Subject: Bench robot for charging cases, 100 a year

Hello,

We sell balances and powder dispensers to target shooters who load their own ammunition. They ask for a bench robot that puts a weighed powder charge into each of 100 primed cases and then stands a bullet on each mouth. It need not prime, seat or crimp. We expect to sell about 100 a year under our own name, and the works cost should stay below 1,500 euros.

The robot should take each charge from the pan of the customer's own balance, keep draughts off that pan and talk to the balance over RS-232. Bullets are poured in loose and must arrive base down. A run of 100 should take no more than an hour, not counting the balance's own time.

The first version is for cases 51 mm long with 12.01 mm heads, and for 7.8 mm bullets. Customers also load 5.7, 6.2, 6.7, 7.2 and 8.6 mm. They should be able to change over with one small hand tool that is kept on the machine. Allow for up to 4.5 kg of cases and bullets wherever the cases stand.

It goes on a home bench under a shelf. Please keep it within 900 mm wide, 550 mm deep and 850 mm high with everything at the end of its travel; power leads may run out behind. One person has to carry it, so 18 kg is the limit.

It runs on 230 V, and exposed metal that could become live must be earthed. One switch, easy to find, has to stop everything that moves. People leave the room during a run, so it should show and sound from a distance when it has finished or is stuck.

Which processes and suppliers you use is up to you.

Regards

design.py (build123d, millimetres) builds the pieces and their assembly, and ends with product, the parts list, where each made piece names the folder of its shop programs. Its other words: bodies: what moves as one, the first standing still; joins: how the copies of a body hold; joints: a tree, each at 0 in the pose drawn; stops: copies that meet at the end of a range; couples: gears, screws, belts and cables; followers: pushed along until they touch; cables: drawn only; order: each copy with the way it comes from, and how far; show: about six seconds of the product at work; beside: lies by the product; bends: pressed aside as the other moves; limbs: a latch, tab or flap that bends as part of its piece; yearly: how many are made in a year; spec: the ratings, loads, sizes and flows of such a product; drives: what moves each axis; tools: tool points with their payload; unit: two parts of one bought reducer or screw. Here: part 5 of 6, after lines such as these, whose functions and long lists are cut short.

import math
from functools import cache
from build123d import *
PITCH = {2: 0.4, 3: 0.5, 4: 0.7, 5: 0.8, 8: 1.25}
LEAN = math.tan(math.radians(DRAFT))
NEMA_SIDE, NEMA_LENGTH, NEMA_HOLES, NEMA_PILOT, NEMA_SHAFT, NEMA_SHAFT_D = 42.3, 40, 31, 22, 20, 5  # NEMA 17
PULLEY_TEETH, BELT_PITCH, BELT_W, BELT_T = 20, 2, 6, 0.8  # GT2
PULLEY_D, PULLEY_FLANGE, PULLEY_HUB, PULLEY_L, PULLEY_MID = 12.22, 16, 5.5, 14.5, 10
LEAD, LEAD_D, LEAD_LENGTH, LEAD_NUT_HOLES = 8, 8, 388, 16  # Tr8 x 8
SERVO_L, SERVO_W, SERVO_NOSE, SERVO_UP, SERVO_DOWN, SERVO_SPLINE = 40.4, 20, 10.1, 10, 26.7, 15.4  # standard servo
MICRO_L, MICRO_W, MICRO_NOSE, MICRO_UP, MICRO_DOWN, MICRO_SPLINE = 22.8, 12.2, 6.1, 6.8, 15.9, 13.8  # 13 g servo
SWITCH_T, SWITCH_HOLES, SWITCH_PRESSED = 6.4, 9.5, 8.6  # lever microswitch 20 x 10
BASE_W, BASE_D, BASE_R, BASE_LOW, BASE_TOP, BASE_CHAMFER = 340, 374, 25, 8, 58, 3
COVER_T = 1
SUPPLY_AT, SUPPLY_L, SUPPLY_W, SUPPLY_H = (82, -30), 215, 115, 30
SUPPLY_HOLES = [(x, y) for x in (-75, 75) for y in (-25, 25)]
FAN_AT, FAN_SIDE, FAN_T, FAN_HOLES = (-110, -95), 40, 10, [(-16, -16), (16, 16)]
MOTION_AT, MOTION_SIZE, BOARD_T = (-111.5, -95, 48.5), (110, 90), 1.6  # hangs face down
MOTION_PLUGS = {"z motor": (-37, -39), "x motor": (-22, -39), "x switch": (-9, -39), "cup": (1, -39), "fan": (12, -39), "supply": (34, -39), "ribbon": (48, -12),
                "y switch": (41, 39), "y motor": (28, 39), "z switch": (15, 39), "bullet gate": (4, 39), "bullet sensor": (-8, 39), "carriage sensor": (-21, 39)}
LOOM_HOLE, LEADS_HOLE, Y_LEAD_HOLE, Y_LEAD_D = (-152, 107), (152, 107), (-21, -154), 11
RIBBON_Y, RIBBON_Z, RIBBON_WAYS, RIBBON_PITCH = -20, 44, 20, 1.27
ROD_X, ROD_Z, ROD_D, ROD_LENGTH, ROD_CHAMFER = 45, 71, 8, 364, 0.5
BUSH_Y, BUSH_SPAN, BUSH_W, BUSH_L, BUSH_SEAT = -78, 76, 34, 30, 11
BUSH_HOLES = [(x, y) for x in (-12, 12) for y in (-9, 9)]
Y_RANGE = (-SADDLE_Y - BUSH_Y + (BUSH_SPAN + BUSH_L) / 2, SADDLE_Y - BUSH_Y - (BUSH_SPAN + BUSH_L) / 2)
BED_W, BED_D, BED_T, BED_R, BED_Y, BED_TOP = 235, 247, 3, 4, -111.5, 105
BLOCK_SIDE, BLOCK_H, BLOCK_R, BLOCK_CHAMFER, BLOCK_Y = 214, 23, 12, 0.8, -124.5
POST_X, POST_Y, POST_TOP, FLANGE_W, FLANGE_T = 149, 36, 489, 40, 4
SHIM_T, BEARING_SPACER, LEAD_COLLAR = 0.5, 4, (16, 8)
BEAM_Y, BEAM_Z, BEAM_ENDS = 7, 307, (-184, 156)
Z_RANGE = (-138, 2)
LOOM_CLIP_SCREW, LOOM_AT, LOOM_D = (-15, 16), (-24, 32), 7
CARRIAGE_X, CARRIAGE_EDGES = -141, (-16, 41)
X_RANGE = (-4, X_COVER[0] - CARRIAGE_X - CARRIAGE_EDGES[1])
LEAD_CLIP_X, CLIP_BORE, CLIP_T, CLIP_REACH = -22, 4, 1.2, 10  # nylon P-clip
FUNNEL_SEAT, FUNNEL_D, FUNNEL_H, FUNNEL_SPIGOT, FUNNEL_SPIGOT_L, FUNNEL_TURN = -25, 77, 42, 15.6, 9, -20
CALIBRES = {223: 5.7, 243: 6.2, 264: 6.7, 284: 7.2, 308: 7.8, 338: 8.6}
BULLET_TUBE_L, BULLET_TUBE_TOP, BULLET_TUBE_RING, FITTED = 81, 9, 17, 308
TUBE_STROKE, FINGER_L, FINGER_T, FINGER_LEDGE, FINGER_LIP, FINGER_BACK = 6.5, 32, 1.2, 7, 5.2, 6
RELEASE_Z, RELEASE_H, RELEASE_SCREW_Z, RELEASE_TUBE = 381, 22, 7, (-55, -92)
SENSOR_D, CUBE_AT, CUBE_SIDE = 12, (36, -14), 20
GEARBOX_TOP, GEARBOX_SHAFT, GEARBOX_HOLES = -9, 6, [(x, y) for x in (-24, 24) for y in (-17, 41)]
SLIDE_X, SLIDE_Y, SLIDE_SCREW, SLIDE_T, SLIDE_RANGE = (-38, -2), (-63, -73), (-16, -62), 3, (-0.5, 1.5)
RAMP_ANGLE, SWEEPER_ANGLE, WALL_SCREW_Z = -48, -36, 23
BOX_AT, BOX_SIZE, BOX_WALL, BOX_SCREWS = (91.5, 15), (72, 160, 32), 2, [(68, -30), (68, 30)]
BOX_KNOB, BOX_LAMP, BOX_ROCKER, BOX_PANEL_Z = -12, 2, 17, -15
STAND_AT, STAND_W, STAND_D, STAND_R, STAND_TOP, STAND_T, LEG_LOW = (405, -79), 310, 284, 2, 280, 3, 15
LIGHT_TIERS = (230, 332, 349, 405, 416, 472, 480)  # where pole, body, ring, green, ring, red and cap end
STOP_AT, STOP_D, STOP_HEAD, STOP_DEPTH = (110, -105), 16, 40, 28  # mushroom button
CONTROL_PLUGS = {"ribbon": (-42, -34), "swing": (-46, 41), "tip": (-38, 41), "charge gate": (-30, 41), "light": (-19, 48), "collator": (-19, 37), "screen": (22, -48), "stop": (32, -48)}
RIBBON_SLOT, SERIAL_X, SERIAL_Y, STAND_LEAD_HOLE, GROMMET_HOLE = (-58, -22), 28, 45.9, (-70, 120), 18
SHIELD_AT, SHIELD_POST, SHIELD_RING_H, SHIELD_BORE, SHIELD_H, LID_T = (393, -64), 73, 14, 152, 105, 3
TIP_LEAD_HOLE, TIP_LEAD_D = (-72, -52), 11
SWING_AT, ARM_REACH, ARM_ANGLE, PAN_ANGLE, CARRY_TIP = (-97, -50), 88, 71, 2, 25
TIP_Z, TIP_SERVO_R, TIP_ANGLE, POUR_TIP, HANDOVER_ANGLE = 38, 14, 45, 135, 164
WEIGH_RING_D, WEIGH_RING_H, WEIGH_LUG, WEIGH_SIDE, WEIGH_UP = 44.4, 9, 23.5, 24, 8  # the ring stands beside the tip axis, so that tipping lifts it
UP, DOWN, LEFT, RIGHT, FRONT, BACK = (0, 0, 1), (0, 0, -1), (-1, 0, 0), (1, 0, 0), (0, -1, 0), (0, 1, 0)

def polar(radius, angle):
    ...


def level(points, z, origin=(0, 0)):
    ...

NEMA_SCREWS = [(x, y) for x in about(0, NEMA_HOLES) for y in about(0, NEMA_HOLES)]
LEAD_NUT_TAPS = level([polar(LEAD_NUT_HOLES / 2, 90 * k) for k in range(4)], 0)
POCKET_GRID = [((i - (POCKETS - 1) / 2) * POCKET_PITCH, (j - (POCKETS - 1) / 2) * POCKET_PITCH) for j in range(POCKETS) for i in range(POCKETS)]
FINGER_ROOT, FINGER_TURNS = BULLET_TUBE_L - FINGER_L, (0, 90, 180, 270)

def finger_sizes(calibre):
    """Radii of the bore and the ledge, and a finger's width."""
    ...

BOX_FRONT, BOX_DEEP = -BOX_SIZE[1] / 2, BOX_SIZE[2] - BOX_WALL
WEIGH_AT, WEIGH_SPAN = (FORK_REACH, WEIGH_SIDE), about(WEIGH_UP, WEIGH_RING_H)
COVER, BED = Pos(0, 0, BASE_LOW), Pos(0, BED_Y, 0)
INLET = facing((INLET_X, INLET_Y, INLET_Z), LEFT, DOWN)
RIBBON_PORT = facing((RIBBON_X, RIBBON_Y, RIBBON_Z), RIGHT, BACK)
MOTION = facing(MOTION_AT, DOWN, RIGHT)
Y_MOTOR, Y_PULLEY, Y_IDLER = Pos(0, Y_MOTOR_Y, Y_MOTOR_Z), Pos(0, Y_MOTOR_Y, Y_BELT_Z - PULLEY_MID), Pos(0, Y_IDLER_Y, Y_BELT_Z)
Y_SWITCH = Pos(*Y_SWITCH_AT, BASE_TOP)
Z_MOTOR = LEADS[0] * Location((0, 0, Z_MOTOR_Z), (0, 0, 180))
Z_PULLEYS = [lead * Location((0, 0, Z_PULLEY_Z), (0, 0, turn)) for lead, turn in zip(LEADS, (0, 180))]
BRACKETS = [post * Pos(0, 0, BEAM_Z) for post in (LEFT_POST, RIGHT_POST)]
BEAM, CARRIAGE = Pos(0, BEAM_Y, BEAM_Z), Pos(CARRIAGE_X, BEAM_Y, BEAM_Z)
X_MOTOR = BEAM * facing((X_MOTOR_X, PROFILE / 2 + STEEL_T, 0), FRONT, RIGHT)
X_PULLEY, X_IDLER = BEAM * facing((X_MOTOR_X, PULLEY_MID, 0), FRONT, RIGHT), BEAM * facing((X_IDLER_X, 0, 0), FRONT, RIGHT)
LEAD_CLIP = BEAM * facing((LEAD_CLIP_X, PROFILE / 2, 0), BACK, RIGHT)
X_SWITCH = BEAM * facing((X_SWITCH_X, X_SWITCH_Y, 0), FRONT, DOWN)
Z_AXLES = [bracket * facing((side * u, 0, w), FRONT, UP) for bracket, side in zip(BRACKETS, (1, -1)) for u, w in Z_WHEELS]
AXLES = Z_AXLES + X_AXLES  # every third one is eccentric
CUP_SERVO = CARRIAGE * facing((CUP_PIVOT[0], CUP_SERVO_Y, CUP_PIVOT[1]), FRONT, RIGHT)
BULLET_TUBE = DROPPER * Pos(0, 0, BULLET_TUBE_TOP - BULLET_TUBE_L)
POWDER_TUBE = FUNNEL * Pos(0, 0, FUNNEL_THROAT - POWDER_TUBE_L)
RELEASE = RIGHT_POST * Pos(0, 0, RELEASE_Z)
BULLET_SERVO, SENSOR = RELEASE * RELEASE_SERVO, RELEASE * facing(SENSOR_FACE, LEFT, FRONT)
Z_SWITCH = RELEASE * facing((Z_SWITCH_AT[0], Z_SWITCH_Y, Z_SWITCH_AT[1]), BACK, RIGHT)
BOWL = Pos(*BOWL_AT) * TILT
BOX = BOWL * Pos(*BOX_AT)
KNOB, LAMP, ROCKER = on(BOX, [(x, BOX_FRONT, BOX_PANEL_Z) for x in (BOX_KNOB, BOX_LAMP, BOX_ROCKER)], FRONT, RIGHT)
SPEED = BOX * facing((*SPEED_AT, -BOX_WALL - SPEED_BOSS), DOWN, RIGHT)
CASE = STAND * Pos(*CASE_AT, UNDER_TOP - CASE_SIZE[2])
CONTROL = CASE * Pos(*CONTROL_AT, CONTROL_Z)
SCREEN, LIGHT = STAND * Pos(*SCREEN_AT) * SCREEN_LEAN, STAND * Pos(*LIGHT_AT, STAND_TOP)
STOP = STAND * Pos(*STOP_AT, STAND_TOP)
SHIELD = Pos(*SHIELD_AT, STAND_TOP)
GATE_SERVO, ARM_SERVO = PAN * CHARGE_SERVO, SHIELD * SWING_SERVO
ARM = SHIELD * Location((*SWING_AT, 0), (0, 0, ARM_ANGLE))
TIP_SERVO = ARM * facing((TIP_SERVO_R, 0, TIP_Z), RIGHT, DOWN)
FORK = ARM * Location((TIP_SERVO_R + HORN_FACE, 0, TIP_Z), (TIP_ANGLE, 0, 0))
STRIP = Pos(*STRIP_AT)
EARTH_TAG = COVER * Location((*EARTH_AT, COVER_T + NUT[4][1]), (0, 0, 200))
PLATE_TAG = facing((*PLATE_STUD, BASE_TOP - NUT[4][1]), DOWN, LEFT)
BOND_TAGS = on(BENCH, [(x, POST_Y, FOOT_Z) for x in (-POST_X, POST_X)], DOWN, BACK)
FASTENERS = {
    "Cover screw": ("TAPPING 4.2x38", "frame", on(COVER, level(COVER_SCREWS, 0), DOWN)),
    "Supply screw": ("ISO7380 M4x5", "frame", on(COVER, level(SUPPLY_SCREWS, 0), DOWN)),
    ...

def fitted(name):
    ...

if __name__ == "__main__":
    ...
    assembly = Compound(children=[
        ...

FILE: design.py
        *fitted("Screen screw"),  # Screen screw
        *fitted("Light screw"),  # Light screw
        *fitted("Light nut"),  # Light nut
        *fitted("Link base screw"),  # Link base screw
        *fitted("Link rail screw"),  # Link rail screw
        *fitted("Shield insert"),  # Shield insert
        *fitted("Shield screw"),  # Shield screw
        *fitted("Shield foot screw"),  # Shield foot screw
        *fitted("Shield lid screw"),  # Shield lid screw
        *fitted("Charge funnel screw"),  # Charge funnel screw
        *fitted("Gate servo screw"),  # Gate servo screw
        *fitted("Charge gate screw"),  # Charge gate screw
        *fitted("Swing servo screw"),  # Swing servo screw
        *fitted("Swing servo nut"),  # Swing servo nut
        *fitted("Arm horn screw"),  # Arm horn screw
        *fitted("Arm spline screw"),  # Arm spline screw
        *fitted("Tip servo screw"),  # Tip servo screw
        *fitted("Fork horn screw"),  # Fork horn screw
        *fitted("Fork spline screw"),  # Fork spline screw
        *fitted("Keeper screw"),  # Keeper screw
    ])


# ---- Product
def xyz(place, point=(0, 0, 0)):
    return [round(v, 3) for v in (place * Pos(*point)).position]


def aim(place, way=UP):
    return [round(v, 5) for v in (place * Pos(*way)).position - place.position]


def copies(name, numbers=None):
    return [f"{name}-{k}" for k in numbers or range(1, len(FASTENERS[name][2]) + 1)]


def ones(*names):
    return [f"{name}-1" for name in names]


def made(name, material, finish, **more):
    return {name: {"folder": name.lower().replace(" ", "_"), "material": material, "finish": finish, **more}}


def bought(name, material, finish, grams, **more):
    return {"bought": name, "material": material, "finish": finish, "grams": grams, **more}


def tapped(d, starts, way, depth):
    return [{"male": False, "d": d, "pitch": PITCH[d], "from": list(at), "to": [a + depth * w for a, w in zip(at, way)]} for at in starts]


def thread(male, d, pitch, low, high):
    return [{"male": male, "d": d, "pitch": pitch, "from": [0, 0, low], "to": [0, 0, high]}]


BLACK, GREY, PURPLE = "#151517 plastic", "#b9bcc0 plastic", "#7a62b4 translucent plastic"
MADE = [
    ("ABS V0", BLACK, ["Base shell"]),
    ("ABS", BLACK, ["Bowl"]),
    ("PA12", BLACK, ["Y belt clamp", "Y belt tensioner", "Z motor mount", "Left cap", "Right cap", "Loom clip", "Switch holder", "Idler cover", "X belt clamp", "Tool housing", "Cup ring", "Release bracket", "Bullet gate", "Collator post", "Outlet", "Slide keeper", "Turning ramp", "Feeder plate", "Link plate", "Ribbed tray", "Arm bracket", "Cup fork", "Cup keeper"]),
    ("PA12", GREY, ["Slide plate", "Sweeper", "Control box", "Control box lid", "Screen bezel", "Screen back", "Shield ring", "Shield post"] + [f"Bullet tube {calibre}" for calibre in CALIBRES]),
    ("PA12", "#707274 plastic", ["Controller housing", "Charge funnel", "Charge gate"]),
    ("resin", PURPLE, ["Funnel", "Carriage cup", "Weighing cup", "Scoop", "Bin", "Bin lid"] + [f"Powder tube {calibre}" for calibre in CALIBRES]),
    ("aluminium 6063-T6", "black anodised", ["Left upright", "Right upright", "Beam", "Top bar"]),
    ("aluminium 6063-T6", "anodised aluminium", ["Leg", "Side rail", "Cross rail"]),
    ("aluminium 6061-T6", "anodised aluminium", ["Case block"]),
    ("aluminium 6061-T6", "aluminium", ["Dropper body", "Dropper barrel", "Clutch hub"]),
    ("aluminium 5052-H32", "anodised aluminium", ["Bed plate", "Top plate"]),
    ("aluminium 5052-H32", "black anodised", ["Tube rack"]),
    ("steel DC01", "blackened steel", ["Left Z bracket", "Right Z bracket", "Carriage plate", "Rod strap"]),
    ("steel DC01", "zinc steel", ["Foot plate", "Y motor plate"]),
    ("structural steel S355", "zinc steel", ["Bed carrier"]),
    ("galvanised steel DX51D", "zinc steel", ["Bottom cover"]),
    ("hardened shaft steel", "steel", ["Y rod"]),
    ("stainless steel 303", "stainless steel", ["Locating pin"]),
    ("spring steel", "steel", ["Clutch spring"]),
    ("acetal (POM)", BLACK, ["Bed spacer"]),
    ("acrylic", "clear", ["Shield pane", "Shield lid", "Lid collar"]),
    ("FR4", "green plastic", ["Motion board", "Controller board"]),
]
STEPPER = "NEMA stepper motor 17, 42 x 40, D shaft 5, 0.42 N m, 1.7 A"
SERVO, MICRO = "digital servo 40 x 20, metal gears, 6 V 2.3 A, 1.8 N m, 180 deg", "micro servo 23 x 12, metal gears, 6 V 0.7 A, 0.18 N m"
GEARMOTOR, SWITCH = "gear motor 24 V 0.25 A, flat gearbox, 5 rpm, 1.2 N m", "lever microswitch 20 x 10, 5 A"
INLET_UNIT, STACK_LIGHT = "IEC C14 inlet with 6.3 A fuse and lit two-pole rocker switch, 250 V", "stack light 50, red and green LED with buzzer, 24 V 3 W, on a pole"
IDLER, WHEEL, LEAD_SET = "idler pulley GT2, 20 teeth, bore 5, on ball bearings", "V-wheel 24 x 10.2 with two 625 bearings", "lead screw Tr8 x 8, 388 long, with flanged nut tapped M3"
PROXIMITY = "inductive proximity sensor M12 for all metals, range 8, 24 V, NPN open collector"
PULLEY_THREAD = [tapped(3, [(PULLEY_FLANGE / 2, 0, PULLEY_HUB / 2)], LEFT, (PULLEY_FLANGE - bore) / 2) for bore in (NEMA_SHAFT_D, LEAD_D)]
BOUGHT = {
    "Rubber foot": {"bought": "FOOT 30x8"},
    "Power supply": bought("enclosed power supply, 230 V to 24 V 14.6 A, 350 W, with fan", "aluminium", "aluminium", 760, threads=tapped(4, level(SUPPLY_HOLES, 0), UP, 4.5)),
    "Fan": bought("fan 40 x 10, 24 V 2 W", "pbt", BLACK, 14),
    "Earth terminal": bought("ring terminal M4", "copper", "tin", 1),
    "Bond terminal": bought("ring terminal M5", "copper", "tin", 1),
    "Upright sleeve": bought("spacer sleeve 5.3 x 8 x 18", "steel", "zinc steel", 4),
    "Safety washer": bought("serrated safety washer for M5, 5.3 x 9 x 0.6", "spring steel", "zinc steel", 0.2),
    "Idler washer": bought("large washer ISO 7093, M5", "steel", "zinc steel", 1.45),
    "Mains inlet": bought(INLET_UNIT, "pa6", BLACK, 24),
    "Mains rocker": bought(INLET_UNIT, "pc", "#a8201a plastic", 2),
    "Mains plug": bought("mains cord with IEC C13 plug, 3 x 0.75 mm2", "pvc", "black rubber", 40),
    "Ribbon socket": bought("snap-in panel header, IDC, 20 ways, 1 A a way", "pbt", BLACK, 5),
    "Ribbon plug": bought("ribbon cable plug, IDC, 20 ways", "pbt", BLACK, 3),
    "Stepper case": bought(STEPPER, "die-cast aluminium", "aluminium", 54, threads=tapped(3, level(NEMA_SCREWS, 0), DOWN, 4.5)),
    "Stepper stack": bought(STEPPER, "laminated steel", "black paint", 217),
    "Stepper shaft": bought(STEPPER, "steel", "steel", 9),
    "Home switch": bought(SWITCH, "pbt", BLACK, 1.6),
    "Home switch lever": bought(SWITCH, "stainless steel 301", "stainless steel", 0.15, flexible=True),
    "Motor pulley": bought("GT2 pulley, 20 teeth, bore 5, 14.5 long", "aluminium", "aluminium", 5, threads=PULLEY_THREAD[0]),
    "Z pulley": bought("GT2 pulley, 20 teeth, bore 8, 14.5 long", "aluminium", "aluminium", 4, threads=PULLEY_THREAD[1]),
    "Idler": bought(IDLER, "aluminium", "aluminium", 4),
    "Idler race": bought(IDLER, "steel", "steel", 2),
    # The belts are drawn without their teeth, and the open X and Y belts as closed loops; each end of the X belt turns up into its clamp
    "Y belt": bought("timing belt round-tooth 2 mm, 6 wide, 636 long", "rubber", "black rubber", 4.8, flexible=True),
    "X belt": bought("timing belt round-tooth 2 mm, 6 wide, open, 606 long", "rubber", "black rubber", 4.5, flexible=True),  # the loop takes 576, and the two ends that turn up into the clamp take the rest
    "Z belt": bought("timing belt round-tooth 2 mm, 6 wide, endless, 648 long", "rubber", "black rubber", 4.7, flexible=True),
    "Ball bush": bought("linear ball bush 8, housed, 34 x 30", "aluminium", "aluminium", 52, threads=tapped(4, level(BUSH_HOLES, 0), UP, 8)),
    "Coupler": bought("shaft coupler 19 x 25, bores 5 and 8", "aluminium", "aluminium", 16, threads=tapped(4, [(9.5, 0, 6)], LEFT, 7) + tapped(4, [(9.5, 0, 19)], LEFT, 5.5)),
    "Lead screw": bought(LEAD_SET, "stainless steel 304", "steel", 120),
    "Lead nut": bought(LEAD_SET, "brass", "brass", 12, threads=tapped(3, LEAD_NUT_TAPS, UP, 3.5)),
    "Bearing outer ring": {"bought": "BEARING 688"},
    "Bearing inner ring": {"bought": "BEARING 688"},
    "Shim": bought("shim ring 8 x 10.4 x 0.5", "steel", "steel", 0.1),
    "Bearing spacer": bought("bearing spacer 8 x 10.4 x 4", "steel", "steel", 1),
    "Shaft collar": bought("shaft collar DIN 705, 8 x 16 x 8", "steel", "blackened steel", 9, threads=tapped(4, [(0, LEAD_COLLAR[0] / 2, -LEAD_COLLAR[1] / 2)], FRONT, 4)),
    "V-wheel": bought(WHEEL, "acetal", BLACK, 4),
    "V-wheel bearings": bought(WHEEL, "steel", "steel", 10),
    "Wheel spacer": bought("spacer sleeve 5 x 8.5 x 6", "aluminium", "aluminium", 0.6),
    "Eccentric spacer": bought("eccentric spacer for V-wheel, bore 5, 6 high", "steel", "steel", 3),
    "Slot nut": bought("hammer nut for profile 20, slot 6, M4", "steel", "zinc steel", 1.5, threads=tapped(4, [(0, 0, 1.3)], DOWN, 4.4)),
    "Cable clip": bought("nylon loop clip for a lead of 4, M4", "pa6", BLACK, 0.55),
    "Servo case": bought(SERVO, "pa6, glass-filled", BLACK, 45),
    "Red servo band": bought(SERVO, "aluminium", "#b3281e paint", 13),
    "Blue servo band": bought(SERVO, "aluminium", "#14688c paint", 13),
    "Servo output": bought(SERVO, "brass", "brass", 2, threads=tapped(3, [(0, 0, SERVO_SPLINE)], DOWN, 6)),
    "Bright horn": bought("round servo horn, 25 teeth", "aluminium", "aluminium", 2),
    "Blue horn": bought("round servo horn, 25 teeth", "aluminium", "#14688c paint", 2),
    "Micro servo case": bought(MICRO, "abs", "#2a2a30 plastic", 12.4),
    "Micro servo output": bought(MICRO, "brass", "brass", 0.6, threads=tapped(2, [(0, 0, MICRO_SPLINE)], DOWN, 6)),
    "Micro horn": bought("single-arm horn for a micro servo, 21 teeth", "pa6", BLACK, 0.2),
    "Hex key": bought("hexagon key 2, long", "steel", "steel", 3),
    "O-ring": {"bought": "ORING 11x1.5"},
    "Funnel ring": {"bought": "ORING 11x1.5"},
    "Bullet sensor": bought(PROXIMITY, "brass", "chrome", 14),
    "Bullet sensor cap": bought(PROXIMITY, "pbt", "#23277a plastic", 3),
    "Carriage sensor": bought("photoelectric sensor, cube 20, 24 V, NPN open collector", "abs", BLACK, 12, threads=tapped(3, [(2, y, 0) for y in (-5, 5)], DOWN, 6)),
    "Feed tube": bought("close-coiled spring tube 11.5 x 9.5", "spring steel", "steel", 30),  # it bends; drawn as a smooth tube in its fitted curve
    "Gearbox": bought(GEARMOTOR, "zinc", "zinc steel", 190, threads=tapped(4, level(GEARBOX_HOLES, GEARBOX_TOP), DOWN, 9)),
    "Gearmotor can": bought(GEARMOTOR, "steel", "black paint", 110),
    "Gearmotor shaft": bought(GEARMOTOR, "steel", "steel", 6.5),
    "Clutch washer": {"bought": "ISO7089 M8"},
    "Speed board": bought("PWM speed controller 24 V 2 A with enable input", "FR4", "green plastic", 16),
    "Potentiometer": bought("potentiometer 16, 100 k, D shaft 6", "steel", "steel", 7, threads=thread(True, 7, 0.75, 0, 6)),
    "Potentiometer nut": bought("panel nut M7 x 0.75", "brass", "steel", 1, threads=thread(False, 7, 0.75, 0, 2)),
    "Speed knob": bought("control knob 15 for D shaft 6", "abs", BLACK, 2),
    "Green lamp": {"bought": "LED 3", "finish": "#1c7a48 plastic"},
    "Collator switch": bought("rocker switch 15 x 10.5, 3 A", "pa6", BLACK, 2),
    "Stop button": bought("emergency stop button 16, mushroom head 40, latching, break contact 24 V 1 A", "pa6", "#d01418 plastic", 18, threads=thread(True, STOP_D, 1, -12, 0)),
    "Stop button nut": bought("panel nut M16 x 1", "pa6", BLACK, 0.4, threads=thread(False, STOP_D, 1, 0, 3)),
    "Levelling foot": bought("levelling foot 20, M5", "pa6", BLACK, 6, threads=thread(True, 5, 0.8, 11, 28)),
    "Display": bought("touch display 4.3 inch, serial at 3.3 V, supply 5 V 0.25 A", "glass", "#2b3040 plastic", 95),
    "Grommet": bought("grommet for a hole of 18 in plate of 3", "rubber", "black rubber", 0.9),
    "Light pole": bought(STACK_LIGHT, "aluminium", "aluminium", 57),
    "Light body": bought(STACK_LIGHT, "abs", "#a9a48c plastic", 85),
    "Light foot ring": bought(STACK_LIGHT, "abs", "#b9b9b4 plastic", 8),
    "Green light": bought(STACK_LIGHT, "pc", "#08935c plastic", 32),
    "Light middle ring": bought(STACK_LIGHT, "abs", "#b9b9b4 plastic", 6),
    "Red light": bought(STACK_LIGHT, "pc", "#d01418 plastic", 32),
    "Light cap": bought(STACK_LIGHT, "abs", "#b9b9b4 plastic", 6),
    "Socket strip": bought("socket strip 230 V 10 A", "pp", BLACK, 220),  # its own cord to the wall is left off
}
PIECES = {name: {"bought": standard, "finish": "brass" if name.endswith("insert") else "zinc steel"} for name, (standard, _, _) in FASTENERS.items()} | BOUGHT
for material, finish, names in MADE:
    for name in names:
        PIECES |= made(name, material, finish)

MOTOR_PARTS, SWITCH_PARTS = ("Stepper case", "Stepper stack", "Stepper shaft"), ("Home switch", "Home switch lever")
LEAD_PARTS = ("Lead screw", "Shaft collar", "Bearing spacer", "Bearing inner ring", "Shim", "Z pulley")
BODIES = {
    "frame": [],
    "bed": ones("Bed carrier", "Y belt clamp", "Y belt tensioner", "Bed plate", "Case block") + [f"{name}-{k}" for name in ("Ball bush", "Bed spacer", "Locating pin") for k in range(1, 5)],
    "y rotor": ones("Stepper shaft", "Motor pulley"),
    "y idler": ["Idler-1"],
    "left screw": ones("Coupler", *LEAD_PARTS) + ["Stepper shaft-2"],
    "right screw": [f"{name}-2" for name in LEAD_PARTS],
    "beam": ones("Beam", "Left Z bracket", "Right Z bracket", "Loom clip", "Switch holder", "Idler cover", "Cable clip", "X belt") + ["Stepper case-3", "Stepper stack-3", "Home switch-3", "Home switch lever-3", "Idler race-2"]
    + copies("Lead nut", (1, 2)) + copies("V-wheel bearings", range(1, 7)) + copies("Wheel spacer", range(1, 5)) + copies("Eccentric spacer", (1, 2)) + copies("Slot nut", range(1, 6)),
    "x rotor": ["Stepper shaft-3", "Motor pulley-2"],
    "x idler": ["Idler-2"],
    "carriage": ones("Carriage plate", "X belt clamp", "Tool housing", "Dropper body", "Dropper barrel", "Funnel", "Funnel ring", "Servo case", "Red servo band") + ["Powder tube 308-2", "Eccentric spacer-3"]
    + copies("V-wheel bearings", (7, 8, 9)) + copies("Wheel spacer", (5, 6)),
    "bullet tube": ["Bullet tube 308-2", "O-ring-1"],
    "cup": ones("Servo output", "Bright horn", "Cup ring", "Carriage cup"),
    "arm": ["Servo output-2", "Blue horn-1", "Arm bracket-1", "Servo case-3", "Blue servo band-2"],
    "fork": ["Servo output-3", "Blue horn-2"] + ones("Cup fork", "Cup keeper", "Weighing cup"),
    "charge gate": ["Micro servo output-2", "Micro horn-2", "Charge gate-1"],
    "bullet gate": ["Micro servo output-1", "Micro horn-1", "Bullet gate-1"],
    "nose guide": ["Slide plate-1"],
    "feeder": ones("Gearmotor shaft", "Clutch hub", "Feeder plate", "Clutch spring") + copies("Clutch washer", (1, 2)),
} | {f"wheel {k}": [f"V-wheel-{k}"] for k in range(1, len(AXLES) + 1)}
for name, (_, body, _) in FASTENERS.items():
    BODIES[body] += copies(name)


def slide(name, carrier, body, place, axis, span, **more):
    return {"name": name, "type": "slide", "on": carrier, "moves": body, "at": xyz(place), "axis": list(axis), "range": list(span), **more}


def hinge(name, carrier, body, place, **more):
    return {"name": name, "type": "hinge", "on": carrier, "moves": body, "at": xyz(place), "axis": aim(place), **more}


def put(what, way, travel):
    return {"put": [what] if isinstance(what, str) else what, "from": list(way), "travel": travel}


def first(*what):
    return {"put": list(what)}


def group(name, way, travel, *steps):
    """Builds the steps aside, then puts them in."""
    flat = [step for item in steps for step in (item if isinstance(item, list) else [item])]
    return [{"group": name, "steps": flat}, put(f"@{name}", way, travel)]


def drive_in(*names, numbers=None, travel=60):
    """Each fastener along its own axis."""
    steps = []
    for name in names:
        ways = {}
        for k, place in enumerate(FASTENERS[name][2], 1):
            if not numbers or k in numbers:
                ways.setdefault(tuple(aim(place)), []).append(f"{name}-{k}")
        steps += [put(batch, way, travel) for way, batch in ways.items()]
    return steps


def unit(parts, k):
    return [f"{part}-{k}" for part in parts]


def wheel_steps(trio, way, axle, numbers):
    """The three wheels of one plate."""
    steps = [put(copies("Wheel spacer", (2 * trio - 1, 2 * trio)) + [f"Eccentric spacer-{trio}"], way, 40)]
    steps += [put(unit(("V-wheel", "V-wheel bearings"), k), way, 40) for k in range(3 * trio - 2, 3 * trio + 1)]
    return steps + drive_in(axle, f"{axle} nut", numbers=numbers)


def bracket_steps(side, k):
    return [first(f"{side} Z bracket-1"), put(f"Lead nut-{k}", DOWN, 100)] + drive_in("Lead nut screw", numbers=(2 * k - 1, 2 * k), travel=100) + wheel_steps(k, FRONT, "Z axle", range(3 * k - 2, 3 * k + 1))


def finger(turn):
    """One of the fitted bullet tube's fingers, which bends outward above its haunch."""
    bore, ledge, width = finger_sizes(FITTED)
    way, root = Rot(0, 0, turn), FINGER_ROOT + 6
    corners = [xyz(way, corner) for corner in ((ledge - 0.2, -width / 2 - 0.2, root), (FINGER_BACK + 0.4, width / 2 + 0.2, BULLET_TUBE_L + 0.5))]
    box = [[pick(pair) for pair in zip(*corners)] for pick in (min, max)]
    return {"name": f"finger {turn}", "of": "Bullet tube 308-2", "box": box, "at": xyz(BULLET_TUBE * way, (bore + FINGER_T / 2, 0, root)), "axis": aim(way, BACK), "range": [0, 8]}


def over_case(tool, pocket=POCKET_GRID[43]):
    """Where X and Y stand when a tool is over a pocket."""
    x, y, _ = xyz(tool)
    return {"x": round(pocket[0] - x, 2), "y": round(y - BLOCK_Y - pocket[1], 2)}


RELEASE_X = POST_X + RELEASE_TUBE[0] - CARRIAGE_X
HANDOVER_Z, TRAVEL_Z, POUR_Z, DROP_Z = -71, -50, -62.8, -63  # the last two for a case 51 long
INSERT_HOSTS = {"Y clamp insert": "Y belt clamp-1", "Cap insert": "Right cap-1", "Idler cover insert": "Idler cover-1",
                "Sensor insert": "Release bracket-1", "Clamp insert": "X belt clamp-1", "Dropper insert": "Tool housing-1", "Outlet insert": "Outlet-1", "Slide insert": "Bowl-1", "Shield insert": "Shield ring-1", "Screen insert": "Screen back-1"}
BOWL_UP, BOWL_DOWN, ALONG_ARM = aim(BOWL), aim(BOWL, DOWN), aim(ARM, RIGHT)
BASE_STEPS = [
    first("Base shell-1"), put(ones("Mains inlet", "Mains rocker"), LEFT, 50), put("Ribbon socket-1", RIGHT, 30), {"put": copies("Grommet", (3, 4)), "in_place": "opened"},
    group("Y motor", DOWN, 80, first(*unit(MOTOR_PARTS, 1)), put("Motor pulley-1", UP, 25), drive_in("Y pulley screw")), put("Y motor plate-1", UP, 30), drive_in("Y motor screw"),
    drive_in("Earth screw", "Earth stud nut", numbers=(2,)), put("Earth terminal-2", DOWN, 60), drive_in("Earth nut", numbers=(2,)),
    put("Idler washer-1", UP, 30), put(unit(("Idler", "Idler race"), 1), UP, 30), drive_in("Y idler screw"), put("Idler washer-2", DOWN, 60), drive_in("Y idler nut"),
    put(unit(SWITCH_PARTS, 1), UP, 30), drive_in("Y switch screw"),
    {"put": ["Motion board-1"], "path": [[0, 0, -1.5], [3, 0, 0], [0, 0, -70]]}, drive_in("Motion board screw"),
    {"put": ["Y belt-1"], "in_place": "wound"},
    # The bushes go on the rods off the machine, and find their places on them before their screws are tightened
    *[group(f"rod {k}", UP, 30, first(f"Y rod-{k}"), put(f"Ball bush-{2 * k}", FRONT, 170), put(f"Ball bush-{2 * k - 1}", FRONT, 100)) for k in (1, 2)],
    put(copies("Rod strap", range(1, 5)), UP, 20), drive_in("Rod screw"),
    group("bed", UP, 60, first("Bed carrier-1"), group("Y clamp", DOWN, 30, first("Y belt clamp-1"), drive_in("Y clamp insert"), put("Y belt tensioner-1", BACK, 30), drive_in("Y draw screw", "Y lock washer", "Y lock screw")),
          drive_in("Y clamp screw")), drive_in("Bush screw"), put(copies("Bed spacer", range(1, 5)), UP, 30),
    group("bed plate", UP, 30, first("Bed plate-1"), put(copies("Locating pin", range(1, 5)), UP, 20), drive_in("Pin screw")), drive_in("Bed screw"),
    *[{"put": copies("Bed nut", pair), "path": [[0, 0, -8], [way, 0, 0]]} for pair, way in (((1, 2), -100), ((3, 4), 100))],
    put(ones("Left upright", "Right upright"), UP, 80), put(copies("Upright sleeve", range(1, 5)), DOWN, 70), put(copies("Foot plate", (1, 2)), DOWN, 50), put(copies("Bond terminal", (1, 2)), DOWN, 50),
    put(copies("Safety washer", range(1, 5)), DOWN, 50), drive_in("Upright screw", travel=80),
    group("Z motor", BACK, 170, first(*unit(MOTOR_PARTS, 2)), put("Z motor mount-1", UP, 30), drive_in("Z motor screw"), put("Coupler-1", UP, 30), drive_in("Coupler shaft screw")), drive_in("Z mount screw"),
]
PORTAL_STEPS = [
    group("beam", UP, 270, first("Beam-1"), put(copies("Slot nut", range(1, 6)), RIGHT, 240),
          group("left bracket", BACK, 80, bracket_steps("Left", 1), put("Loom clip-1", BACK, 60), drive_in("Loom clip screw", "Loom clip nut"),
                group("X motor", BACK, 80, first(*unit(MOTOR_PARTS, 3)), put("Motor pulley-2", FRONT, 25), drive_in("X pulley screw")), drive_in("X motor screw")),
          drive_in("Tongue screw", numbers=(1, 2), travel=80), put("Cable clip-1", BACK, 80), drive_in("Cable clip screw", travel=80),
          group("carriage", RIGHT, 340, first("Carriage plate-1"), wheel_steps(3, BACK, "X axle", (1, 2, 3)), group("X clamp", BACK, 40, first("X belt clamp-1"), drive_in("Clamp insert")), drive_in("X clamp screw"),
                group("tools", FRONT, 40, first("Tool housing-1"), drive_in("Dropper insert"), put(["Servo case-1", "Red servo band-1", "Servo output-1"], FRONT, 90), drive_in("Cup servo screw")), drive_in("Housing screw", "Housing nut"),
                group("cup", FRONT, 70, first("Cup ring-1"), put("Bright horn-1", BACK, 20), drive_in("Cup horn screw", "Cup horn bolt", "Cup horn nut")), drive_in("Cup spline screw"), put("Carriage cup-1", UP, 70), drive_in("Cup clamp screw")),
          put("Switch holder-1", LEFT, 40), drive_in("Switch holder screw"), put(unit(SWITCH_PARTS, 3), FRONT, 90), drive_in("X switch screw"),
          group("idler cover", RIGHT, 60, first("Idler cover-1"), drive_in("Idler cover insert"), put(unit(("Idler", "Idler race"), 2), LEFT, 50), put("X idler nut-1", DOWN, 25), drive_in("X idler screw")),
          {"put": ["X belt-1"], "in_place": "wound"}, drive_in("X jack screw", "Idler cover screw"),
          group("right bracket", BACK, 80, bracket_steps("Right", 2)), drive_in("Tongue screw", numbers=(3, 4), travel=80)),
    group("release", UP, 150, first("Release bracket-1"), put(unit(("Micro servo case", "Micro servo output"), 1), UP, 60), drive_in("Bullet servo screw"),
          {"group": "bullet gate", "steps": [first("Bullet gate-1"), put("Micro horn-1", UP, 20)]},
          put("@bullet gate", DOWN, 40) | {"turn": {"at": xyz(BULLET_SERVO), "axis": aim(BULLET_SERVO), "angle": 75}}, drive_in("Bullet gate screw"),
          drive_in("Sensor insert"), {"put": ones("Bullet sensor", "Bullet sensor cap"), "path": [[-14, 0, 0], [0, -40, 0]]}, drive_in("Sensor screw"), put("Carriage sensor-1", DOWN, 30), drive_in("Cube screw"), put(unit(SWITCH_PARTS, 2), BACK, 30), drive_in("Z switch screw")), drive_in("Release screw"),
    [step for k, side in ((1, "Left"), (2, "Right"))
     for step in group(f"lead screw {k}", UP, 400, first(f"Lead screw-{k}"), put(f"Shaft collar-{k}", UP, 40), drive_in(f"{side} collar screw"), put(f"Bearing spacer-{k}", UP, 40))], drive_in("Coupler top screw"),
    put("Top bar-1", UP, 30), put(copies("Safety washer", (5, 6)), UP, 30), drive_in("Cap screw"), put("Left cap-1", UP, 40), group("right cap", UP, 40, first("Right cap-1"), drive_in("Cap insert")),
    drive_in("Cap washer", "Cap fixing screw", "Z jack screw"), [put(unit(("Bearing outer ring", "Bearing inner ring"), k), UP, 40) for k in (1, 2)], put(copies("Shim", (1, 2)), UP, 40),
    group("Z belt", UP, 40, first(*copies("Z pulley", (1, 2))), {"put": ["Z belt-1"], "in_place": "wound"}), drive_in("Left pulley screw", "Right pulley screw"),
    group("dropper", UP, 260, first("Dropper body-1"), put("Dropper barrel-1", UP, 40), drive_in("Barrel screw")), drive_in("Dropper screw"),
    group("fitted bullet tube", DOWN, 60, first("Bullet tube 308-2"), {"put": ["O-ring-1"], "in_place": "opened"}), drive_in("Retaining screw"),
    {"group": "funnel", "steps": [first("Funnel-1"), {"put": ["Funnel ring-1"], "in_place": "opened"}]}, {"put": ["@funnel"], "path": [[0, 0, FUNNEL_SPIGOT_L + 0.5], [0, -240, 0]]}, put("Powder tube 308-2", DOWN, 20),
    # The base is closed when the leads of the beam and the release unit are plugged in
    group("cover", DOWN, 50, first("Bottom cover-1"), put(ones("Power supply", "Fan"), UP, 40), drive_in("Supply screw", "Fan screw", "Fan nut"), drive_in("Earth screw", "Earth stud nut", numbers=(1,)), put("Earth terminal-1", UP, 40), drive_in("Earth nut", numbers=(1,)), put(copies("Rubber foot", range(1, 5)), DOWN, 20)),
    drive_in("Cover screw"),
]
COLLATOR_STEPS = [
    put("Feed tube-1", UP, 100),
    group("collator", UP, 90, first("Bowl-1"), drive_in("Slide insert"), put("Slide plate-1", BOWL_DOWN, 30), put("Slide keeper-1", BOWL_DOWN, 30), drive_in("Slide screw"),
          group("gearmotor", BOWL_DOWN, 70, first(*ones("Gearbox", "Gearmotor can", "Gearmotor shaft")), put("Clutch hub-1", BOWL_UP, 30), drive_in("Hub screw")), drive_in("Gearbox screw", travel=160),
          put("Collator post-1", BOWL_DOWN, 120), drive_in("Bowl screw", "Bowl nut", travel=160),
          group("outlet", BOWL_DOWN, 120, first("Outlet-1"), drive_in("Outlet insert")), drive_in("Outlet screw", travel=160),
          group("control box", BOWL_DOWN, 120, first("Control box-1"), put("Speed board-1", BOWL_DOWN, 40), drive_in("Speed board screw"), put("Collator switch-1", aim(ROCKER), 30),
                {"put": ones("Potentiometer", "Green lamp"), "path": [aim(KNOB, (0, 0, -20)), aim(BOWL, (0, 0, -40))]}, put("Potentiometer nut-1", aim(KNOB), 30), put("Speed knob-1", aim(KNOB), 30)),
          drive_in("Box screw", "Box nut", travel=160), put("Control box lid-1", BOWL_DOWN, 100), drive_in("Box lid screw"),
          [put(name, BOWL_UP, 160) for name in ("Feeder plate-1", "Clutch washer-1", "Clutch spring-1", "Clutch washer-2", "Clutch nut-1")], put("Turning ramp-1", BOWL_UP, 160), put("Sweeper-1", aim(BOWL, (*polar(LEAN, SWEEPER_ANGLE), 1)), 160), drive_in("Guide screw", "Sweeper screw")),
    drive_in("Post screw"),
    put("Tube rack-1", UP, 10), drive_in("Rack screw", travel=30),
    *[{"put": [f"{kind} tube {calibre}-1" for calibre in CALIBRES], "path": [[0, 0, 38.5], [0, -60, 0]]} for kind in ("Bullet", "Powder")], put("Hex key-1", UP, 150),
]
STAND_STEPS = [
    group("stand", RIGHT, 200, first("Side rail-1"), put(copies("Slot nut", (6, 7)), FRONT, 150), put(copies("Cross rail", (1, 2)), UP, 30), put("Side rail-2", RIGHT, 30), drive_in("Cross rail screw"),
          put(copies("Leg", range(1, 5)), UP, 60), drive_in("Leg screw"), put(copies("Levelling foot", range(1, 5)), DOWN, 40),
          group("stand top", UP, 90, first("Top plate-1"), {"put": copies("Grommet", (1, 2)), "in_place": "opened"}, put("Stop button-1", UP, 40), put("Stop button nut-1", DOWN, 40),
                group("screen", DOWN, 60, first("Screen bezel-1"), put("Display-1", aim(SCREEN, DOWN), 30), put("Screen back-1", aim(SCREEN, DOWN), 30), drive_in("Screen screw", "Screen insert")), drive_in("Hanger screw"),
                put(ones("Light pole", "Light body", "Light foot ring", "Green light", "Light middle ring", "Red light", "Light cap"), UP, 30), drive_in("Light screw", "Light nut")), drive_in("Top plate screw")),
    {"put": ["Link plate-1"], "path": [[0, 0, 30], [0, -30, 0], [0, 0, 100]]}, drive_in("Link base screw", "Link rail screw"),
    group("shield", UP, 40, first("Shield ring-1"), drive_in("Shield insert"), put(copies("Shield post", range(1, 5)), UP, 30), drive_in("Shield foot screw"), put(copies("Shield pane", (1, 2, 3)), UP, 110),
          group("shield lid", UP, 110, first("Shield lid-1"), put("Lid collar-1", UP, 20),
                group("charge funnel", DOWN, 30, first("Charge funnel-1"), put(unit(("Micro servo case", "Micro servo output"), 2), UP, 40), drive_in("Gate servo screw"), put("Micro horn-2", DOWN, 20), put("Charge gate-1", DOWN, 20), drive_in("Charge gate screw")), drive_in("Charge funnel screw"),
                put(["Servo case-2", "Blue servo band-1", "Servo output-2"], UP, 40), drive_in("Swing servo screw", "Swing servo nut"),
                group("arm", DOWN, 30, first("Arm bracket-1"), put("Blue horn-1", UP, 20), drive_in("Arm horn screw")), drive_in("Arm spline screw", travel=90),
                put(["Servo case-3", "Blue servo band-2", "Servo output-3"], ALONG_ARM, 170), drive_in("Tip servo screw"),
                group("fork", ALONG_ARM, 130, first("Cup fork-1"), put("Blue horn-2", aim(ARM, LEFT), 20), drive_in("Fork horn screw")), drive_in("Fork spline screw"),
                put("Weighing cup-1", ALONG_ARM, 110), put("Cup keeper-1", ALONG_ARM, 100), drive_in("Keeper screw")), drive_in("Shield lid screw")), drive_in("Shield screw"),
    # The controller is hung last, after its leads are plugged in
    {"group": "controller", "steps": [first("Controller housing-1"), put("Controller board-1", UP, 40), *drive_in("Controller board screw")]},
    {"put": ["@controller"], "path": [[0, 0, -40], [0, 250, 0]]}, drive_in("Controller screw"),
    put("Case block-1", UP, 40), put("Bin-1", UP, 100), put("Bin lid-1", UP, 20), put("Ribbed tray-1", UP, 30), put("Scoop-1", UP, 30),
    put("Ribbon plug-1", RIGHT, 20), put("Mains plug-1", LEFT, 40), put("Socket strip-1", UP, 40),
]


def cable(d, finish, *way):
    """A name in `way` is the body of the points after it; a point is (x, y, z) or (point, heading)."""
    body, stations = "frame", []
    for item in way:
        if isinstance(item, str):
            body = item
        else:
            stations.append((body, Vector(*item[0]), Vector(*item[1])) if len(item) == 2 else (body, Vector(*item), None))
    through = []
    for k, (body, point, heading) in enumerate(stations):
        if heading is None:
            legs = [b[1] - a[1] for a, b in zip(stations[max(k - 1, 0):k + 1], stations[max(k, 1):k + 2])]
            heading = sum((leg.normalized() for leg in legs), Vector())
        through.append([body, [round(v, 1) for v in point], [round(v, 3) for v in heading.normalized()]])
    return {"d": d, "finish": finish, "through": through}


def flat_cable(pitch, colours, across, *way):
    """Cores side by side; they lie along `across` as far as the cable's bends let them."""
    cores, side = [[] for _ in colours], Vector(*across)
    for body, point, heading in cable(pitch, None, *way)["through"]:
        along = Vector(*heading)
        side += Vector(*across)
        side = (side - along * side.dot(along)).normalized()
        for k, core in enumerate(cores):
            core.append([body, [round(v, 2) for v in Vector(*point) + side * pitch * (k - (len(colours) - 1) / 2)], heading])
    return [{"d": pitch, "finish": colour, "through": core} for colour, core in zip(colours, cores)]


def servo_cable(*way):
    return flat_cable(1.2, ("white plastic", RED_WIRE, LEAD_BLACK), (0.3, 0.5, 0.8), *way)


def leaves(place, point, way):
    return xyz(place, point), aim(place, way)


def enters(place, point, face):
    """The end of a lead on a face that looks along `face`."""
    return xyz(place, point), [-v for v in aim(place, face)]


def motion_plug(name, shift=0):
    x, y = MOTION_PLUGS[name]
    return leaves(MOTION, (x + shift, y, BOARD_T + 8), UP)


def control_plug(name):
    return leaves(CONTROL, (*CONTROL_PLUGS[name], BOARD_T + 6), UP)


def motor_socket(motor):
    return enters(motor, (0, -NEMA_SIDE / 2 - 5, 4.5 - NEMA_LENGTH), FRONT)


def switch_tags(switch):
    return enters(switch, (0.8, -9.3, SWITCH_T / 2), FRONT)


def servo_lead(servo):
    return enters(servo, (SERVO_NOSE, 0, 3 - SERVO_DOWN), RIGHT)


def micro_lead(servo):
    return enters(servo, (MICRO_NOSE, 0, 2.5 - MICRO_DOWN), RIGHT)


def supply_terminal(k):
    return leaves(COVER * Location((*SUPPLY_AT, COVER_T), (0, 0, 90)), (SUPPLY_L / 2 - 2, 26.5 - 9.5 * k, 12), RIGHT)


def to_release(plug, k):
    """From the motion board, up behind the right upright."""
    x, y = xyz(MOTION, (*MOTION_PLUGS[plug], 0))[:2]
    u, v = polar(3, 90 * k)
    hole_x, hole_y = LEADS_HOLE[0] + u, LEADS_HOLE[1] + v
    return [motion_plug(plug), (x + 8, y + 3 * k - 2, 29 - 3 * k), (-40, y + 3 * k, 29 - 3 * k), (-10, -40 + 3 * k, 37), (18, -8 + 3 * k, 42), (70, 50 + 3 * k, 42.5), (hole_x - 22, hole_y - 2, 38),
            ((hole_x, hole_y, BASE_TOP - 4), UP), ((hole_x, hole_y, BASE_TOP + 4), UP), (138 + u, 86 + v, 125), (134 + u, 76 + v, 200), (134 + u, 74 + v, 300), (132 + u, 68 + v, 368)]

def to_shield(plug, k):
    """From the controller, up behind the shield's rear left post."""
    x, y = STAND_AT[0] + STAND_LEAD_HOLE[0] + 3 * (k - 1), STAND_AT[1] + STAND_LEAD_HOLE[1]
    notch = xyz(CONTROL, (*CONTROL_PLUGS[plug], 0))[0]
    return [control_plug(plug), ((notch + 3, -35, 272), BACK), ((notch + 3, -24, 271), BACK), (x, y - 16, 264), ((x, y, STAND_TOP), UP), ((x, y, 380), UP)]


CORD, LEAD_BLACK, RED_WIRE = "black rubber", "black plastic", "#c0202a plastic"
PAIR = [(RED_WIRE, -1.25), (LEAD_BLACK, 1.25)]
EARTH_END, CLIP_LOOP = xyz(EARTH_TAG, (18, 0, 2)), xyz(LEAD_CLIP, (CLIP_REACH, 0, CLIP_BORE / 2 + CLIP_T))[:2]
RIBBON_GREY = ["#8d8d92 plastic"] * RIBBON_WAYS
LOOM_X, LOOM_Y = LOOM_AT[0] - POST_X, LOOM_AT[1] + POST_Y
# 230 V, 6.3 A fuse: cord -> inlet, whose two-pole rocker cuts everything -> supply; earth -> stud on the cover -> supply, both uprights and the Y motor's plate.
# 24 V, 14.6 A, from the supply -> motion board (5 A fuse, then a 10 A relay that the stop button's loop holds in): X, Y and Z steppers, 1.7 A peak a phase, each on a DRV8825 module; through a 0.5 A fuse, the fan and both sensors.
#   Y and Z motors and the Y switch have leads of their own; the loom takes the X motor, the X switch and the cup servo to the beam;
#   four thin leads behind the right upright reach the Z switch, the bullet gate servo, the bullet sensor and the carriage sensor.
# Ribbon, 20 ways: 24 V to the controller on three ways, through a 2 A fuse; 6 V back, the serial link, two servo pulses, both sensors' signals and, on two ways, the stop button's loop.
# 6 V, 5 A, from the controller's step-down converter -> three servos, 2.3 A at stall, and two gate servos, 0.7 A; they work in turn.
# 5 V, 1 A, on the controller -> touch screen; the processor module runs on the 6 V, and has three UARTs (motion board, screen, RS-232 to the balance) and timers for five servos.
# Transistors switch the stack light (24 V) and enable the collator.
# 24 V from the controller, in one lead with the enable signal -> speed board with rocker, knob and lamp -> collator motor, 0.25 A. The steppers have no brakes or encoders.
CABLES = [
    cable(6.5, CORD, leaves(INLET, (0, -13.5, 56), UP), (-258, 160, 20), (-288, 215, 8), (-280, 285, 12), (-225, 318, 14), (-120, 308, 8), (120, 285, 4), enters(STRIP, (-120, 0, 14), LEFT)),
    cable(2, "#6b3d22 plastic", leaves(INLET, (-4, 14, -32), DOWN), (-60, 112, 30), (30, 104, 24), (55.5, 92, 21), (supply_terminal(0)[0], FRONT)),
    cable(2, "#2450b0 plastic", leaves(INLET, (4, 14, -32), DOWN), (-60, 116, 24), (36, 109, 22), (65, 94, 21), (supply_terminal(1)[0], FRONT)),
    cable(2, "#7fae2a plastic", leaves(INLET, (0, -11.5, -32), DOWN), (-124, 139, 29), (-128, 133, 20), (-135, 143, 15.5), (EARTH_END, (0.94, 0.34, 0))),
    cable(2, "#7fae2a plastic", supply_terminal(2), (62, 108, 15), (10, 114, 12), (-60, 128, 12), (-110, 141, 12), (-127, 147, 13), (EARTH_END, (0.6, 0.8, 0))),
    cable(2, "#7fae2a plastic", leaves(BOND_TAGS[0], (18, 0, 2), RIGHT), (-140, 72, 35), (-122, 102, 22), (-126, 132, 12), (-131, 146, 12), (EARTH_END, (0.8, 0.6, 0))),
    cable(2, "#7fae2a plastic", leaves(BOND_TAGS[1], (18, 0, 2), RIGHT), (149, 76, 30), (140, 104, 16), (80, 128, 12), (20, 119, 11), (-30, 121, 11), (-100, 138, 11.5), (-124, 144, 11.5), (EARTH_END, (0.3, 0.95, 0))),
    cable(2, "#7fae2a plastic", leaves(PLATE_TAG, (18, 0, 2), RIGHT), (-28, 118, 47), (-45, 130, 41), (-85, 148, 36), (-115, 159, 31), (-131, 157, 22), (EARTH_END, (0.9, 0.1, -0.4))),
    cable(2.6, LEAD_BLACK, supply_terminal(4), (80, 98, 30), (20, 92, 32), (-10, 20, 30), (-62, -48, 25), (motion_plug("supply", 2.5)[0], UP)),
    cable(2.6, RED_WIRE, supply_terminal(6), (96, 101, 34), (18, 97, 37), (-15, 22, 30), (-67, -46, 23), (motion_plug("supply", -2.5)[0], UP)),
    *[cable(1.4, colour, motion_plug("fan", u), (u - 99.5, -60, 22), (u - 99.5, -68, 15), ((u - 99.5, FAN_AT[1] + FAN_SIDE / 2, 14), FRONT)) for colour, u in PAIR],
    cable(3, LEAD_BLACK, motion_plug("y motor"), (-70, -128, 24), (-25, -60, 18), (0, 60, 16.5), motor_socket(Y_MOTOR)),
    cable(3, LEAD_BLACK, motion_plug("y switch"), (-58, -138, 32), (-31, -152, 36), ((-20, -155, 48), UP), ((-20, -155, 56), UP), switch_tags(Y_SWITCH)),
    cable(3, LEAD_BLACK, motion_plug("z motor"), (-145, -38, 26), (-139, 8, 26), (-140, 44, 26), (-146, 96, 30), ((-148.4, 107, 50), UP), ((-148.4, 107, 59), UP), motor_socket(Z_MOTOR)),
    cable(LOOM_D, CORD, motion_plug("x motor"), (-133, -34, 16), (-135, 10, 16), (-149, 56, 16), (-154, 88, 21), ((-153.7, 107, 45), UP), ((-153.7, 107, 62), UP), (-150, 104, 110), (-149, 98, 151), (-159, 88, 196), (-170, 76, 241),
          "beam", ((LOOM_X, LOOM_Y, BEAM_Z - 12), UP), ((LOOM_X, LOOM_Y, BEAM_Z + 24), UP)),
    cable(3, LEAD_BLACK, "beam", ((LOOM_X, LOOM_Y, BEAM_Z + 24), UP), (-168, 80, 339), (-150, 88, 322), (-120, 78, 280), (-102, 62, 267), motor_socket(X_MOTOR)),
    cable(3, LEAD_BLACK, "beam", ((LOOM_X, LOOM_Y, BEAM_Z + 24), UP), (-182, 60, 336), (-192, 30, 318), (-194, -4, 308), switch_tags(X_SWITCH)),
    # The cup servo's lead passes behind the lead screw, is clipped to the beam at the middle of the carriage's travel, and arches from there to the duct
    *servo_cable("beam", ((LOOM_X, LOOM_Y, BEAM_Z + 24), UP), (-165, 79, 343), (-148, 86, 340), (-120, 70, 337), (-70, 38, 333), (-40, 32, 304), (-22, 24, 288), ((*CLIP_LOOP, BEAM_Z - 6), UP), ((*CLIP_LOOP, BEAM_Z + 8), UP),
          (-24, 20, 346), (-70, 20, 366), "carriage", (-112, 16, 370), ((-125, 2, 384), FRONT), ((-125, -8.5, 375), DOWN), ((-115, -9, 366), RIGHT), ((-28, -9, 367), RIGHT), (-15, -6, 379), (-10, 8, 374), (-18, 5, 350), servo_lead(CUP_SERVO)),
    cable(3, LEAD_BLACK, *to_release("z switch", 0), (130, 56, 384), (125, 49, 381), switch_tags(Z_SWITCH)),
    *servo_cable(*to_release("bullet gate", 1), (118, 40, 408), (106, -20, 426), (98, -44, 424), micro_lead(BULLET_SERVO)),
    cable(3, LEAD_BLACK, *to_release("bullet sensor", 2)[:-2], (126, 74, 258), (112, 62, 284), (98, 56, 320), (78, 52, 354), (58, 36, 390), (38, -4, 404), (31, -42, 400), enters(SENSOR, (0, 0, 42), UP)),
    cable(3, LEAD_BLACK, *to_release("carriage sensor", 3), (140, 56, 398), (170, 48, 404), (190, 46, 384), enters(RELEASE, (CUBE_AT[0] + 4, CUBE_AT[1] + CUBE_SIDE / 2, -13), BACK)),
    *flat_cable(RIBBON_PITCH, RIBBON_GREY, BACK, motion_plug("ribbon"), (-54, -82, 31), (-30, -72, 41), (10, -46, 44.5), ((80, RIBBON_Y, 44.5), RIGHT), enters(RIBBON_PORT, (0, 0, -12), DOWN)),
    *flat_cable(RIBBON_PITCH, RIBBON_GREY, BACK, leaves(RIBBON_PORT, (0, 0, 8), UP), (205, -26, 47), (228, -35, 70), (258, -42, 90), (288, -55, 104), (305, -78, 135), (299, -102, 190),
          (xyz(CASE, (*RIBBON_SLOT, 0)), UP), (287, -120, 266), (298, -120, 274), (control_plug("ribbon")[0], DOWN)),
    cable(3, LEAD_BLACK, control_plug("screen"), ((373, -144, 272), FRONT), ((373, -172, 271), FRONT), (382, -205, 254), enters(SCREEN, (30, 12, -6 - BOARD_T), DOWN)),
    cable(3, LEAD_BLACK, control_plug("stop"), ((383, -144, 272), FRONT), ((383, -172, 271), FRONT), (402, -191, 266), (470, -187, 248), (506, -184, 238), enters(STOP, (0, 0, -STOP_DEPTH), DOWN)),
    cable(4, LEAD_BLACK, control_plug("light"), ((331, -30, 272), BACK), (345, -8, 270), (480, 30, 264), ((*xyz(LIGHT)[:2], STAND_TOP), UP), enters(LIGHT, (0, 0, LIGHT_TIERS[0]), DOWN)),
    *servo_cable(*to_shield("swing", 0), (322, 16, 400), (304, -40, 420), (298, -84, 418), servo_lead(ARM_SERVO)),
    *servo_cable(*to_shield("tip", 1), (333, 16, 394), (324, -56, 394), (321, -82, 404), (321, -104, 416), (xyz(SHIELD, (*TIP_LEAD_HOLE, SHIELD_H)), DOWN),  # this loop runs down through the lid as the arm swings
          xyz(SHIELD, (-85, -64, 97)), xyz(SHIELD, (-96, -81, 96)),  # over the arm bracket, and under the swing servo
          "arm", xyz(ARM, (-17, 7, 75)), (xyz(ARM, (-17, 10, 28)), DOWN), xyz(ARM, (-13, 5, 22)), servo_lead(TIP_SERVO)),
    *servo_cable(*to_shield("charge gate", 2), (345, 18, 393), (396, -42, 392), (411, -74, 392), (413, -108, 393), micro_lead(GATE_SERVO)),
    cable(3, LEAD_BLACK, control_plug("collator"), ((327, -38, 273), BACK), (322, -15, 269), (282, 68, 264), (268, 74, 236), (269, 74, 150), (256, 80, 130), (238, 85, 170), (207, 85, 141), (186, 80, 146), (180, 80, 200), (180, 80, 400), (178, 78, 480), (168, 96, 520), (140, 98, 524), enters(BOX, (-18, -BOX_FRONT, BOX_PANEL_Z), BACK), enters(SPEED, (-10, -16, 7), FRONT)),
    cable(1.4, RED_WIRE, leaves(SPEED, (9, -14, 8), FRONT), xyz(BOX, (28, 20, -22)), enters(ROCKER, (2.5, 0, -17), DOWN)),
    cable(1.4, RED_WIRE, leaves(ROCKER, (-2.5, 0, -17), DOWN), enters(SPEED, (9, 2, 8), BACK)),
    cable(3, LEAD_BLACK, leaves(KNOB, (0, 0, -10.5), DOWN), enters(SPEED, (-12, 16, 7), BACK)),
    *[cable(1.2, colour, leaves(LAMP, (u, 0, -7), DOWN), enters(SPEED, (u - 6, 16, 7), BACK)) for colour, u in PAIR],
    *[cable(1.8, colour, leaves(SPEED, (-14, 8, 8 + u), LEFT), xyz(BOX, (-20, -36, -20 - u)), (xyz(BOX, (-BOX_SIZE[0] / 2, -45, -22 - u)), aim(BOX, LEFT)), xyz(BOWL, (34, -30, -34 - u)),
            *[xyz(BOWL, (x, y, -42 - u)) for x, y in ((8, -27), (-14, -22), (-23, -10))], enters(BOWL, (-15.5, -3, -42 - u), LEFT)) for colour, u in PAIR],
]

product = {
    "name": "Case-charging robot",
    "yearly": 100,
    "pieces": PIECES,
    "bodies": BODIES,
    "joins": [[foot, "Bottom cover-1", "glue"] for foot in copies("Rubber foot", range(1, 5))]
    + [[f"{kind} tube {calibre}-1", "Tube rack-1", "rests"] for kind in ("Bullet", "Powder") for calibre in CALIBRES]
    + [[insert, host, "press"] for name, host in INSERT_HOSTS.items() for insert in copies(name)]  # knurled, and melted in
    + [
        # Plugs hold by their contact springs, and the knob by a spring in its bore
        ["Mains plug-1", "Mains inlet-1", "press"], ["Ribbon plug-1", "Ribbon socket-1", "press"],
        ["Speed knob-1", "Potentiometer-1", "press"],
        # Horns are keyed on their splines, and held there by their screws
        ["Bright horn-1", "Servo output-1", "press"], ["Blue horn-1", "Servo output-2", "press"], ["Blue horn-2", "Servo output-3", "press"],
        ["Micro horn-1", "Micro servo output-1", "press"], ["Micro horn-2", "Micro servo output-2", "press"],
        ["Powder tube 308-2", "Funnel ring-1", "press"],  # the squeezed O-ring holds it by friction, and a hand pulls it out
        ["Mains inlet-1", "Base shell-1", "snap"], ["Ribbon socket-1", "Base shell-1", "snap"], ["Collator switch-1", "Control box-1", "snap"],
        ["Bearing outer ring-1", "Left cap-1", "glue"], ["Bearing outer ring-2", "Right cap-1", "glue"], ["Green lamp-1", "Control box-1", "glue"],
        ["Carriage cup-1", "Cup ring-1", "clamp"], ["Funnel-1", "Tool housing-1", "rests"], ["Hex key-1", "Tube rack-1", "rests"],
        ["Case block-1", "Bed plate-1", "rests"], ["Bin-1", "Link plate-1", "rests"], ["Bin lid-1", "Bin-1", "rests"],
        ["Ribbed tray-1", "Cross rail-1", "rests"], ["Ribbed tray-1", "Cross rail-2", "rests"], ["Scoop-1", "Ribbed tray-1", "rests"],
        ["Lid collar-1", "Shield lid-1", "glue"],
    ],
    "joints": [
        slide("y", "frame", "bed", Pos(ROD_X, BUSH_Y, ROD_Z), BACK, Y_RANGE),
        slide("z", "frame", "beam", BRACKETS[0], UP, Z_RANGE, after={"y": Y_RANGE[1]}),
        slide("x", "beam", "carriage", CARRIAGE, RIGHT, X_RANGE),
        slide("bullet tube", "carriage", "bullet tube", BULLET_TUBE, UP, (0, TUBE_STROKE), holds_by="load"),
        hinge("cup", "carriage", "cup", CUP_SERVO, range=[0, 140]),
        hinge("swing", "frame", "arm", ARM, range=[PAN_ANGLE - 2 - ARM_ANGLE, PAN_ANGLE + 178 - ARM_ANGLE], after={"tip": CARRY_TIP - TIP_ANGLE}),
        hinge("tip", "arm", "fork", TIP_SERVO, range=[-TIP_ANGLE, POUR_TIP - TIP_ANGLE]),
        hinge("charge gate", "frame", "charge gate", GATE_SERVO, range=[0, 30]),
        hinge("bullet gate", "frame", "bullet gate", BULLET_SERVO, range=[0, 45]),
        hinge("feeder", "frame", "feeder", BOWL),
        slide("nose guide", "frame", "nose guide", BOWL * Pos(*SLIDE_SCREW), aim(BOWL, FRONT), SLIDE_RANGE, holds_by=["Slide keeper-1", "Slide plate-1"]),
        hinge("y rotor", "frame", "y rotor", Y_MOTOR),
        hinge("y idler", "frame", "y idler", Y_IDLER),
        hinge("left screw", "frame", "left screw", Z_MOTOR),
        hinge("right screw", "frame", "right screw", Z_PULLEYS[1]),
        hinge("x rotor", "beam", "x rotor", X_MOTOR),
        hinge("x idler", "beam", "x idler", X_IDLER),
    ] + [hinge(f"wheel {k}", "beam" if k <= len(Z_AXLES) else "carriage", f"wheel {k}", axle) for k, axle in enumerate(AXLES, 1)],
    "stops": [
        {"joint": "y", "at": Y_RANGE[0], "between": ["Ball bush-1", "Base shell-1"]},
        {"joint": "y", "at": Y_RANGE[1], "between": ["Ball bush-2", "Base shell-1"]},
        {"joint": "z", "at": Z_RANGE[0], "between": ["Left Z bracket-1", "Z motor mount-1"]},
        {"joint": "z", "at": Z_RANGE[1], "between": ["Right Z bracket-1", "Release bracket-1"]},
        {"joint": "x", "at": X_RANGE[0], "between": ["Carriage plate-1", "Switch holder-1"]},
        {"joint": "x", "at": X_RANGE[1], "between": ["Carriage plate-1", "Idler cover-1"]},
        *[{"joint": "nose guide", "at": end, "between": ["Slide plate-1", "Slide screw-1"]} for end in SLIDE_RANGE],
        {"joint": "bullet tube", "at": 0, "between": ["Bullet tube 308-2", "Retaining screw-1"]},
        {"joint": "bullet tube", "at": TUBE_STROKE, "between": ["Bullet tube 308-2", "Dropper barrel-1"]},
    ],
    "limbs": [finger(turn) for turn in FINGER_TURNS],
    "followers": [{"joint": f"finger {turn}", "between": [f"finger {turn}", "Dropper barrel-1"], "toward": -1} for turn in FINGER_TURNS],
    "couples": [
        {"follows": "left screw", "drive": "z", "ratio": -360 / LEAD, "between": ["Lead screw-1", "Lead nut-1"], "unit": True},
        {"follows": "right screw", "drive": "left screw", "between": ["Z pulley-2", "Z pulley-1"], "belt": "Z belt-1"},
        {"follows": "y rotor", "drive": "y", "ratio": -360 / (PULLEY_TEETH * BELT_PITCH), "between": ["Motor pulley-1", "Y belt clamp-1"], "belt": "Y belt-1"},
        {"follows": "y idler", "drive": "y rotor", "between": ["Idler-1", "Motor pulley-1"], "belt": "Y belt-1"},
        {"follows": "x rotor", "drive": "x", "ratio": -360 / (PULLEY_TEETH * BELT_PITCH), "between": ["Motor pulley-2", "X belt clamp-1"], "belt": "X belt-1"},
        {"follows": "x idler", "drive": "x rotor", "between": ["Idler-2", "Motor pulley-2"], "belt": "X belt-1"},
    ] + [{"follows": f"wheel {k}", "drive": drive, "between": [f"V-wheel-{k}", track], "friction": True}
         for k, (drive, track) in enumerate([("z", "Left upright-1")] * 3 + [("z", "Right upright-1")] * 3 + [("x", "Beam-1")] * 3, 1)],
    "bends": [["Home switch lever-1", "Y belt clamp-1"], ["Home switch lever-2", "Right Z bracket-1"], ["Home switch lever-3", "Tool housing-1"]],
    "drives": [
        {"joint": "y", "by": ["Stepper case-1", "Stepper shaft-1"], "rated": 26, "peak": 60, "speed": 100},
        {"joint": "z", "by": ["Stepper case-2", "Stepper shaft-2"], "rated": 90, "peak": 120, "speed": 15},  # no brake: the motor's detent and the nuts' friction hold the beam
        {"joint": "x", "by": ["Stepper case-3", "Stepper shaft-3"], "rated": 26, "peak": 60, "speed": 250},
        {"joint": "cup", "by": ["Servo case-1", "Servo output-1"], "rated": 0.6, "peak": 1.8, "speed": 180},
        {"joint": "swing", "by": ["Servo case-2", "Servo output-2"], "rated": 0.6, "peak": 1.8, "speed": 180},
        {"joint": "tip", "by": ["Servo case-3", "Servo output-3"], "rated": 0.6, "peak": 1.8, "speed": 180},
        {"joint": "bullet gate", "by": ["Micro servo case-1", "Micro servo output-1"], "rated": 0.06, "peak": 0.18, "speed": 300},
        {"joint": "charge gate", "by": ["Micro servo case-2", "Micro servo output-2"], "rated": 0.06, "peak": 0.18, "speed": 300},
        {"joint": "feeder", "by": ["Gearbox-1", "Gearmotor shaft-1"], "rated": 0.55, "peak": 0.6, "speed": 30},  # what the clutch passes
    ],
    "tools": [
        {"on": "Powder tube 308-2", "at": xyz(POWDER_TUBE), "payload_kg": 0.03},
        {"on": "Case block-1", "at": [0, BLOCK_Y, BED_TOP + BLOCK_H], "payload_kg": 4.5},
        {"on": "Weighing cup-1", "at": xyz(FORK, (*WEIGH_AT, WEIGH_UP)), "payload_kg": 0.01},
    ],
    "cables": CABLES,
    "beside": ["Socket strip-1"],
    "order": [step for item in BASE_STEPS + PORTAL_STEPS + COLLATOR_STEPS + STAND_STEPS for step in (item if isinstance(item, list) else [item])],
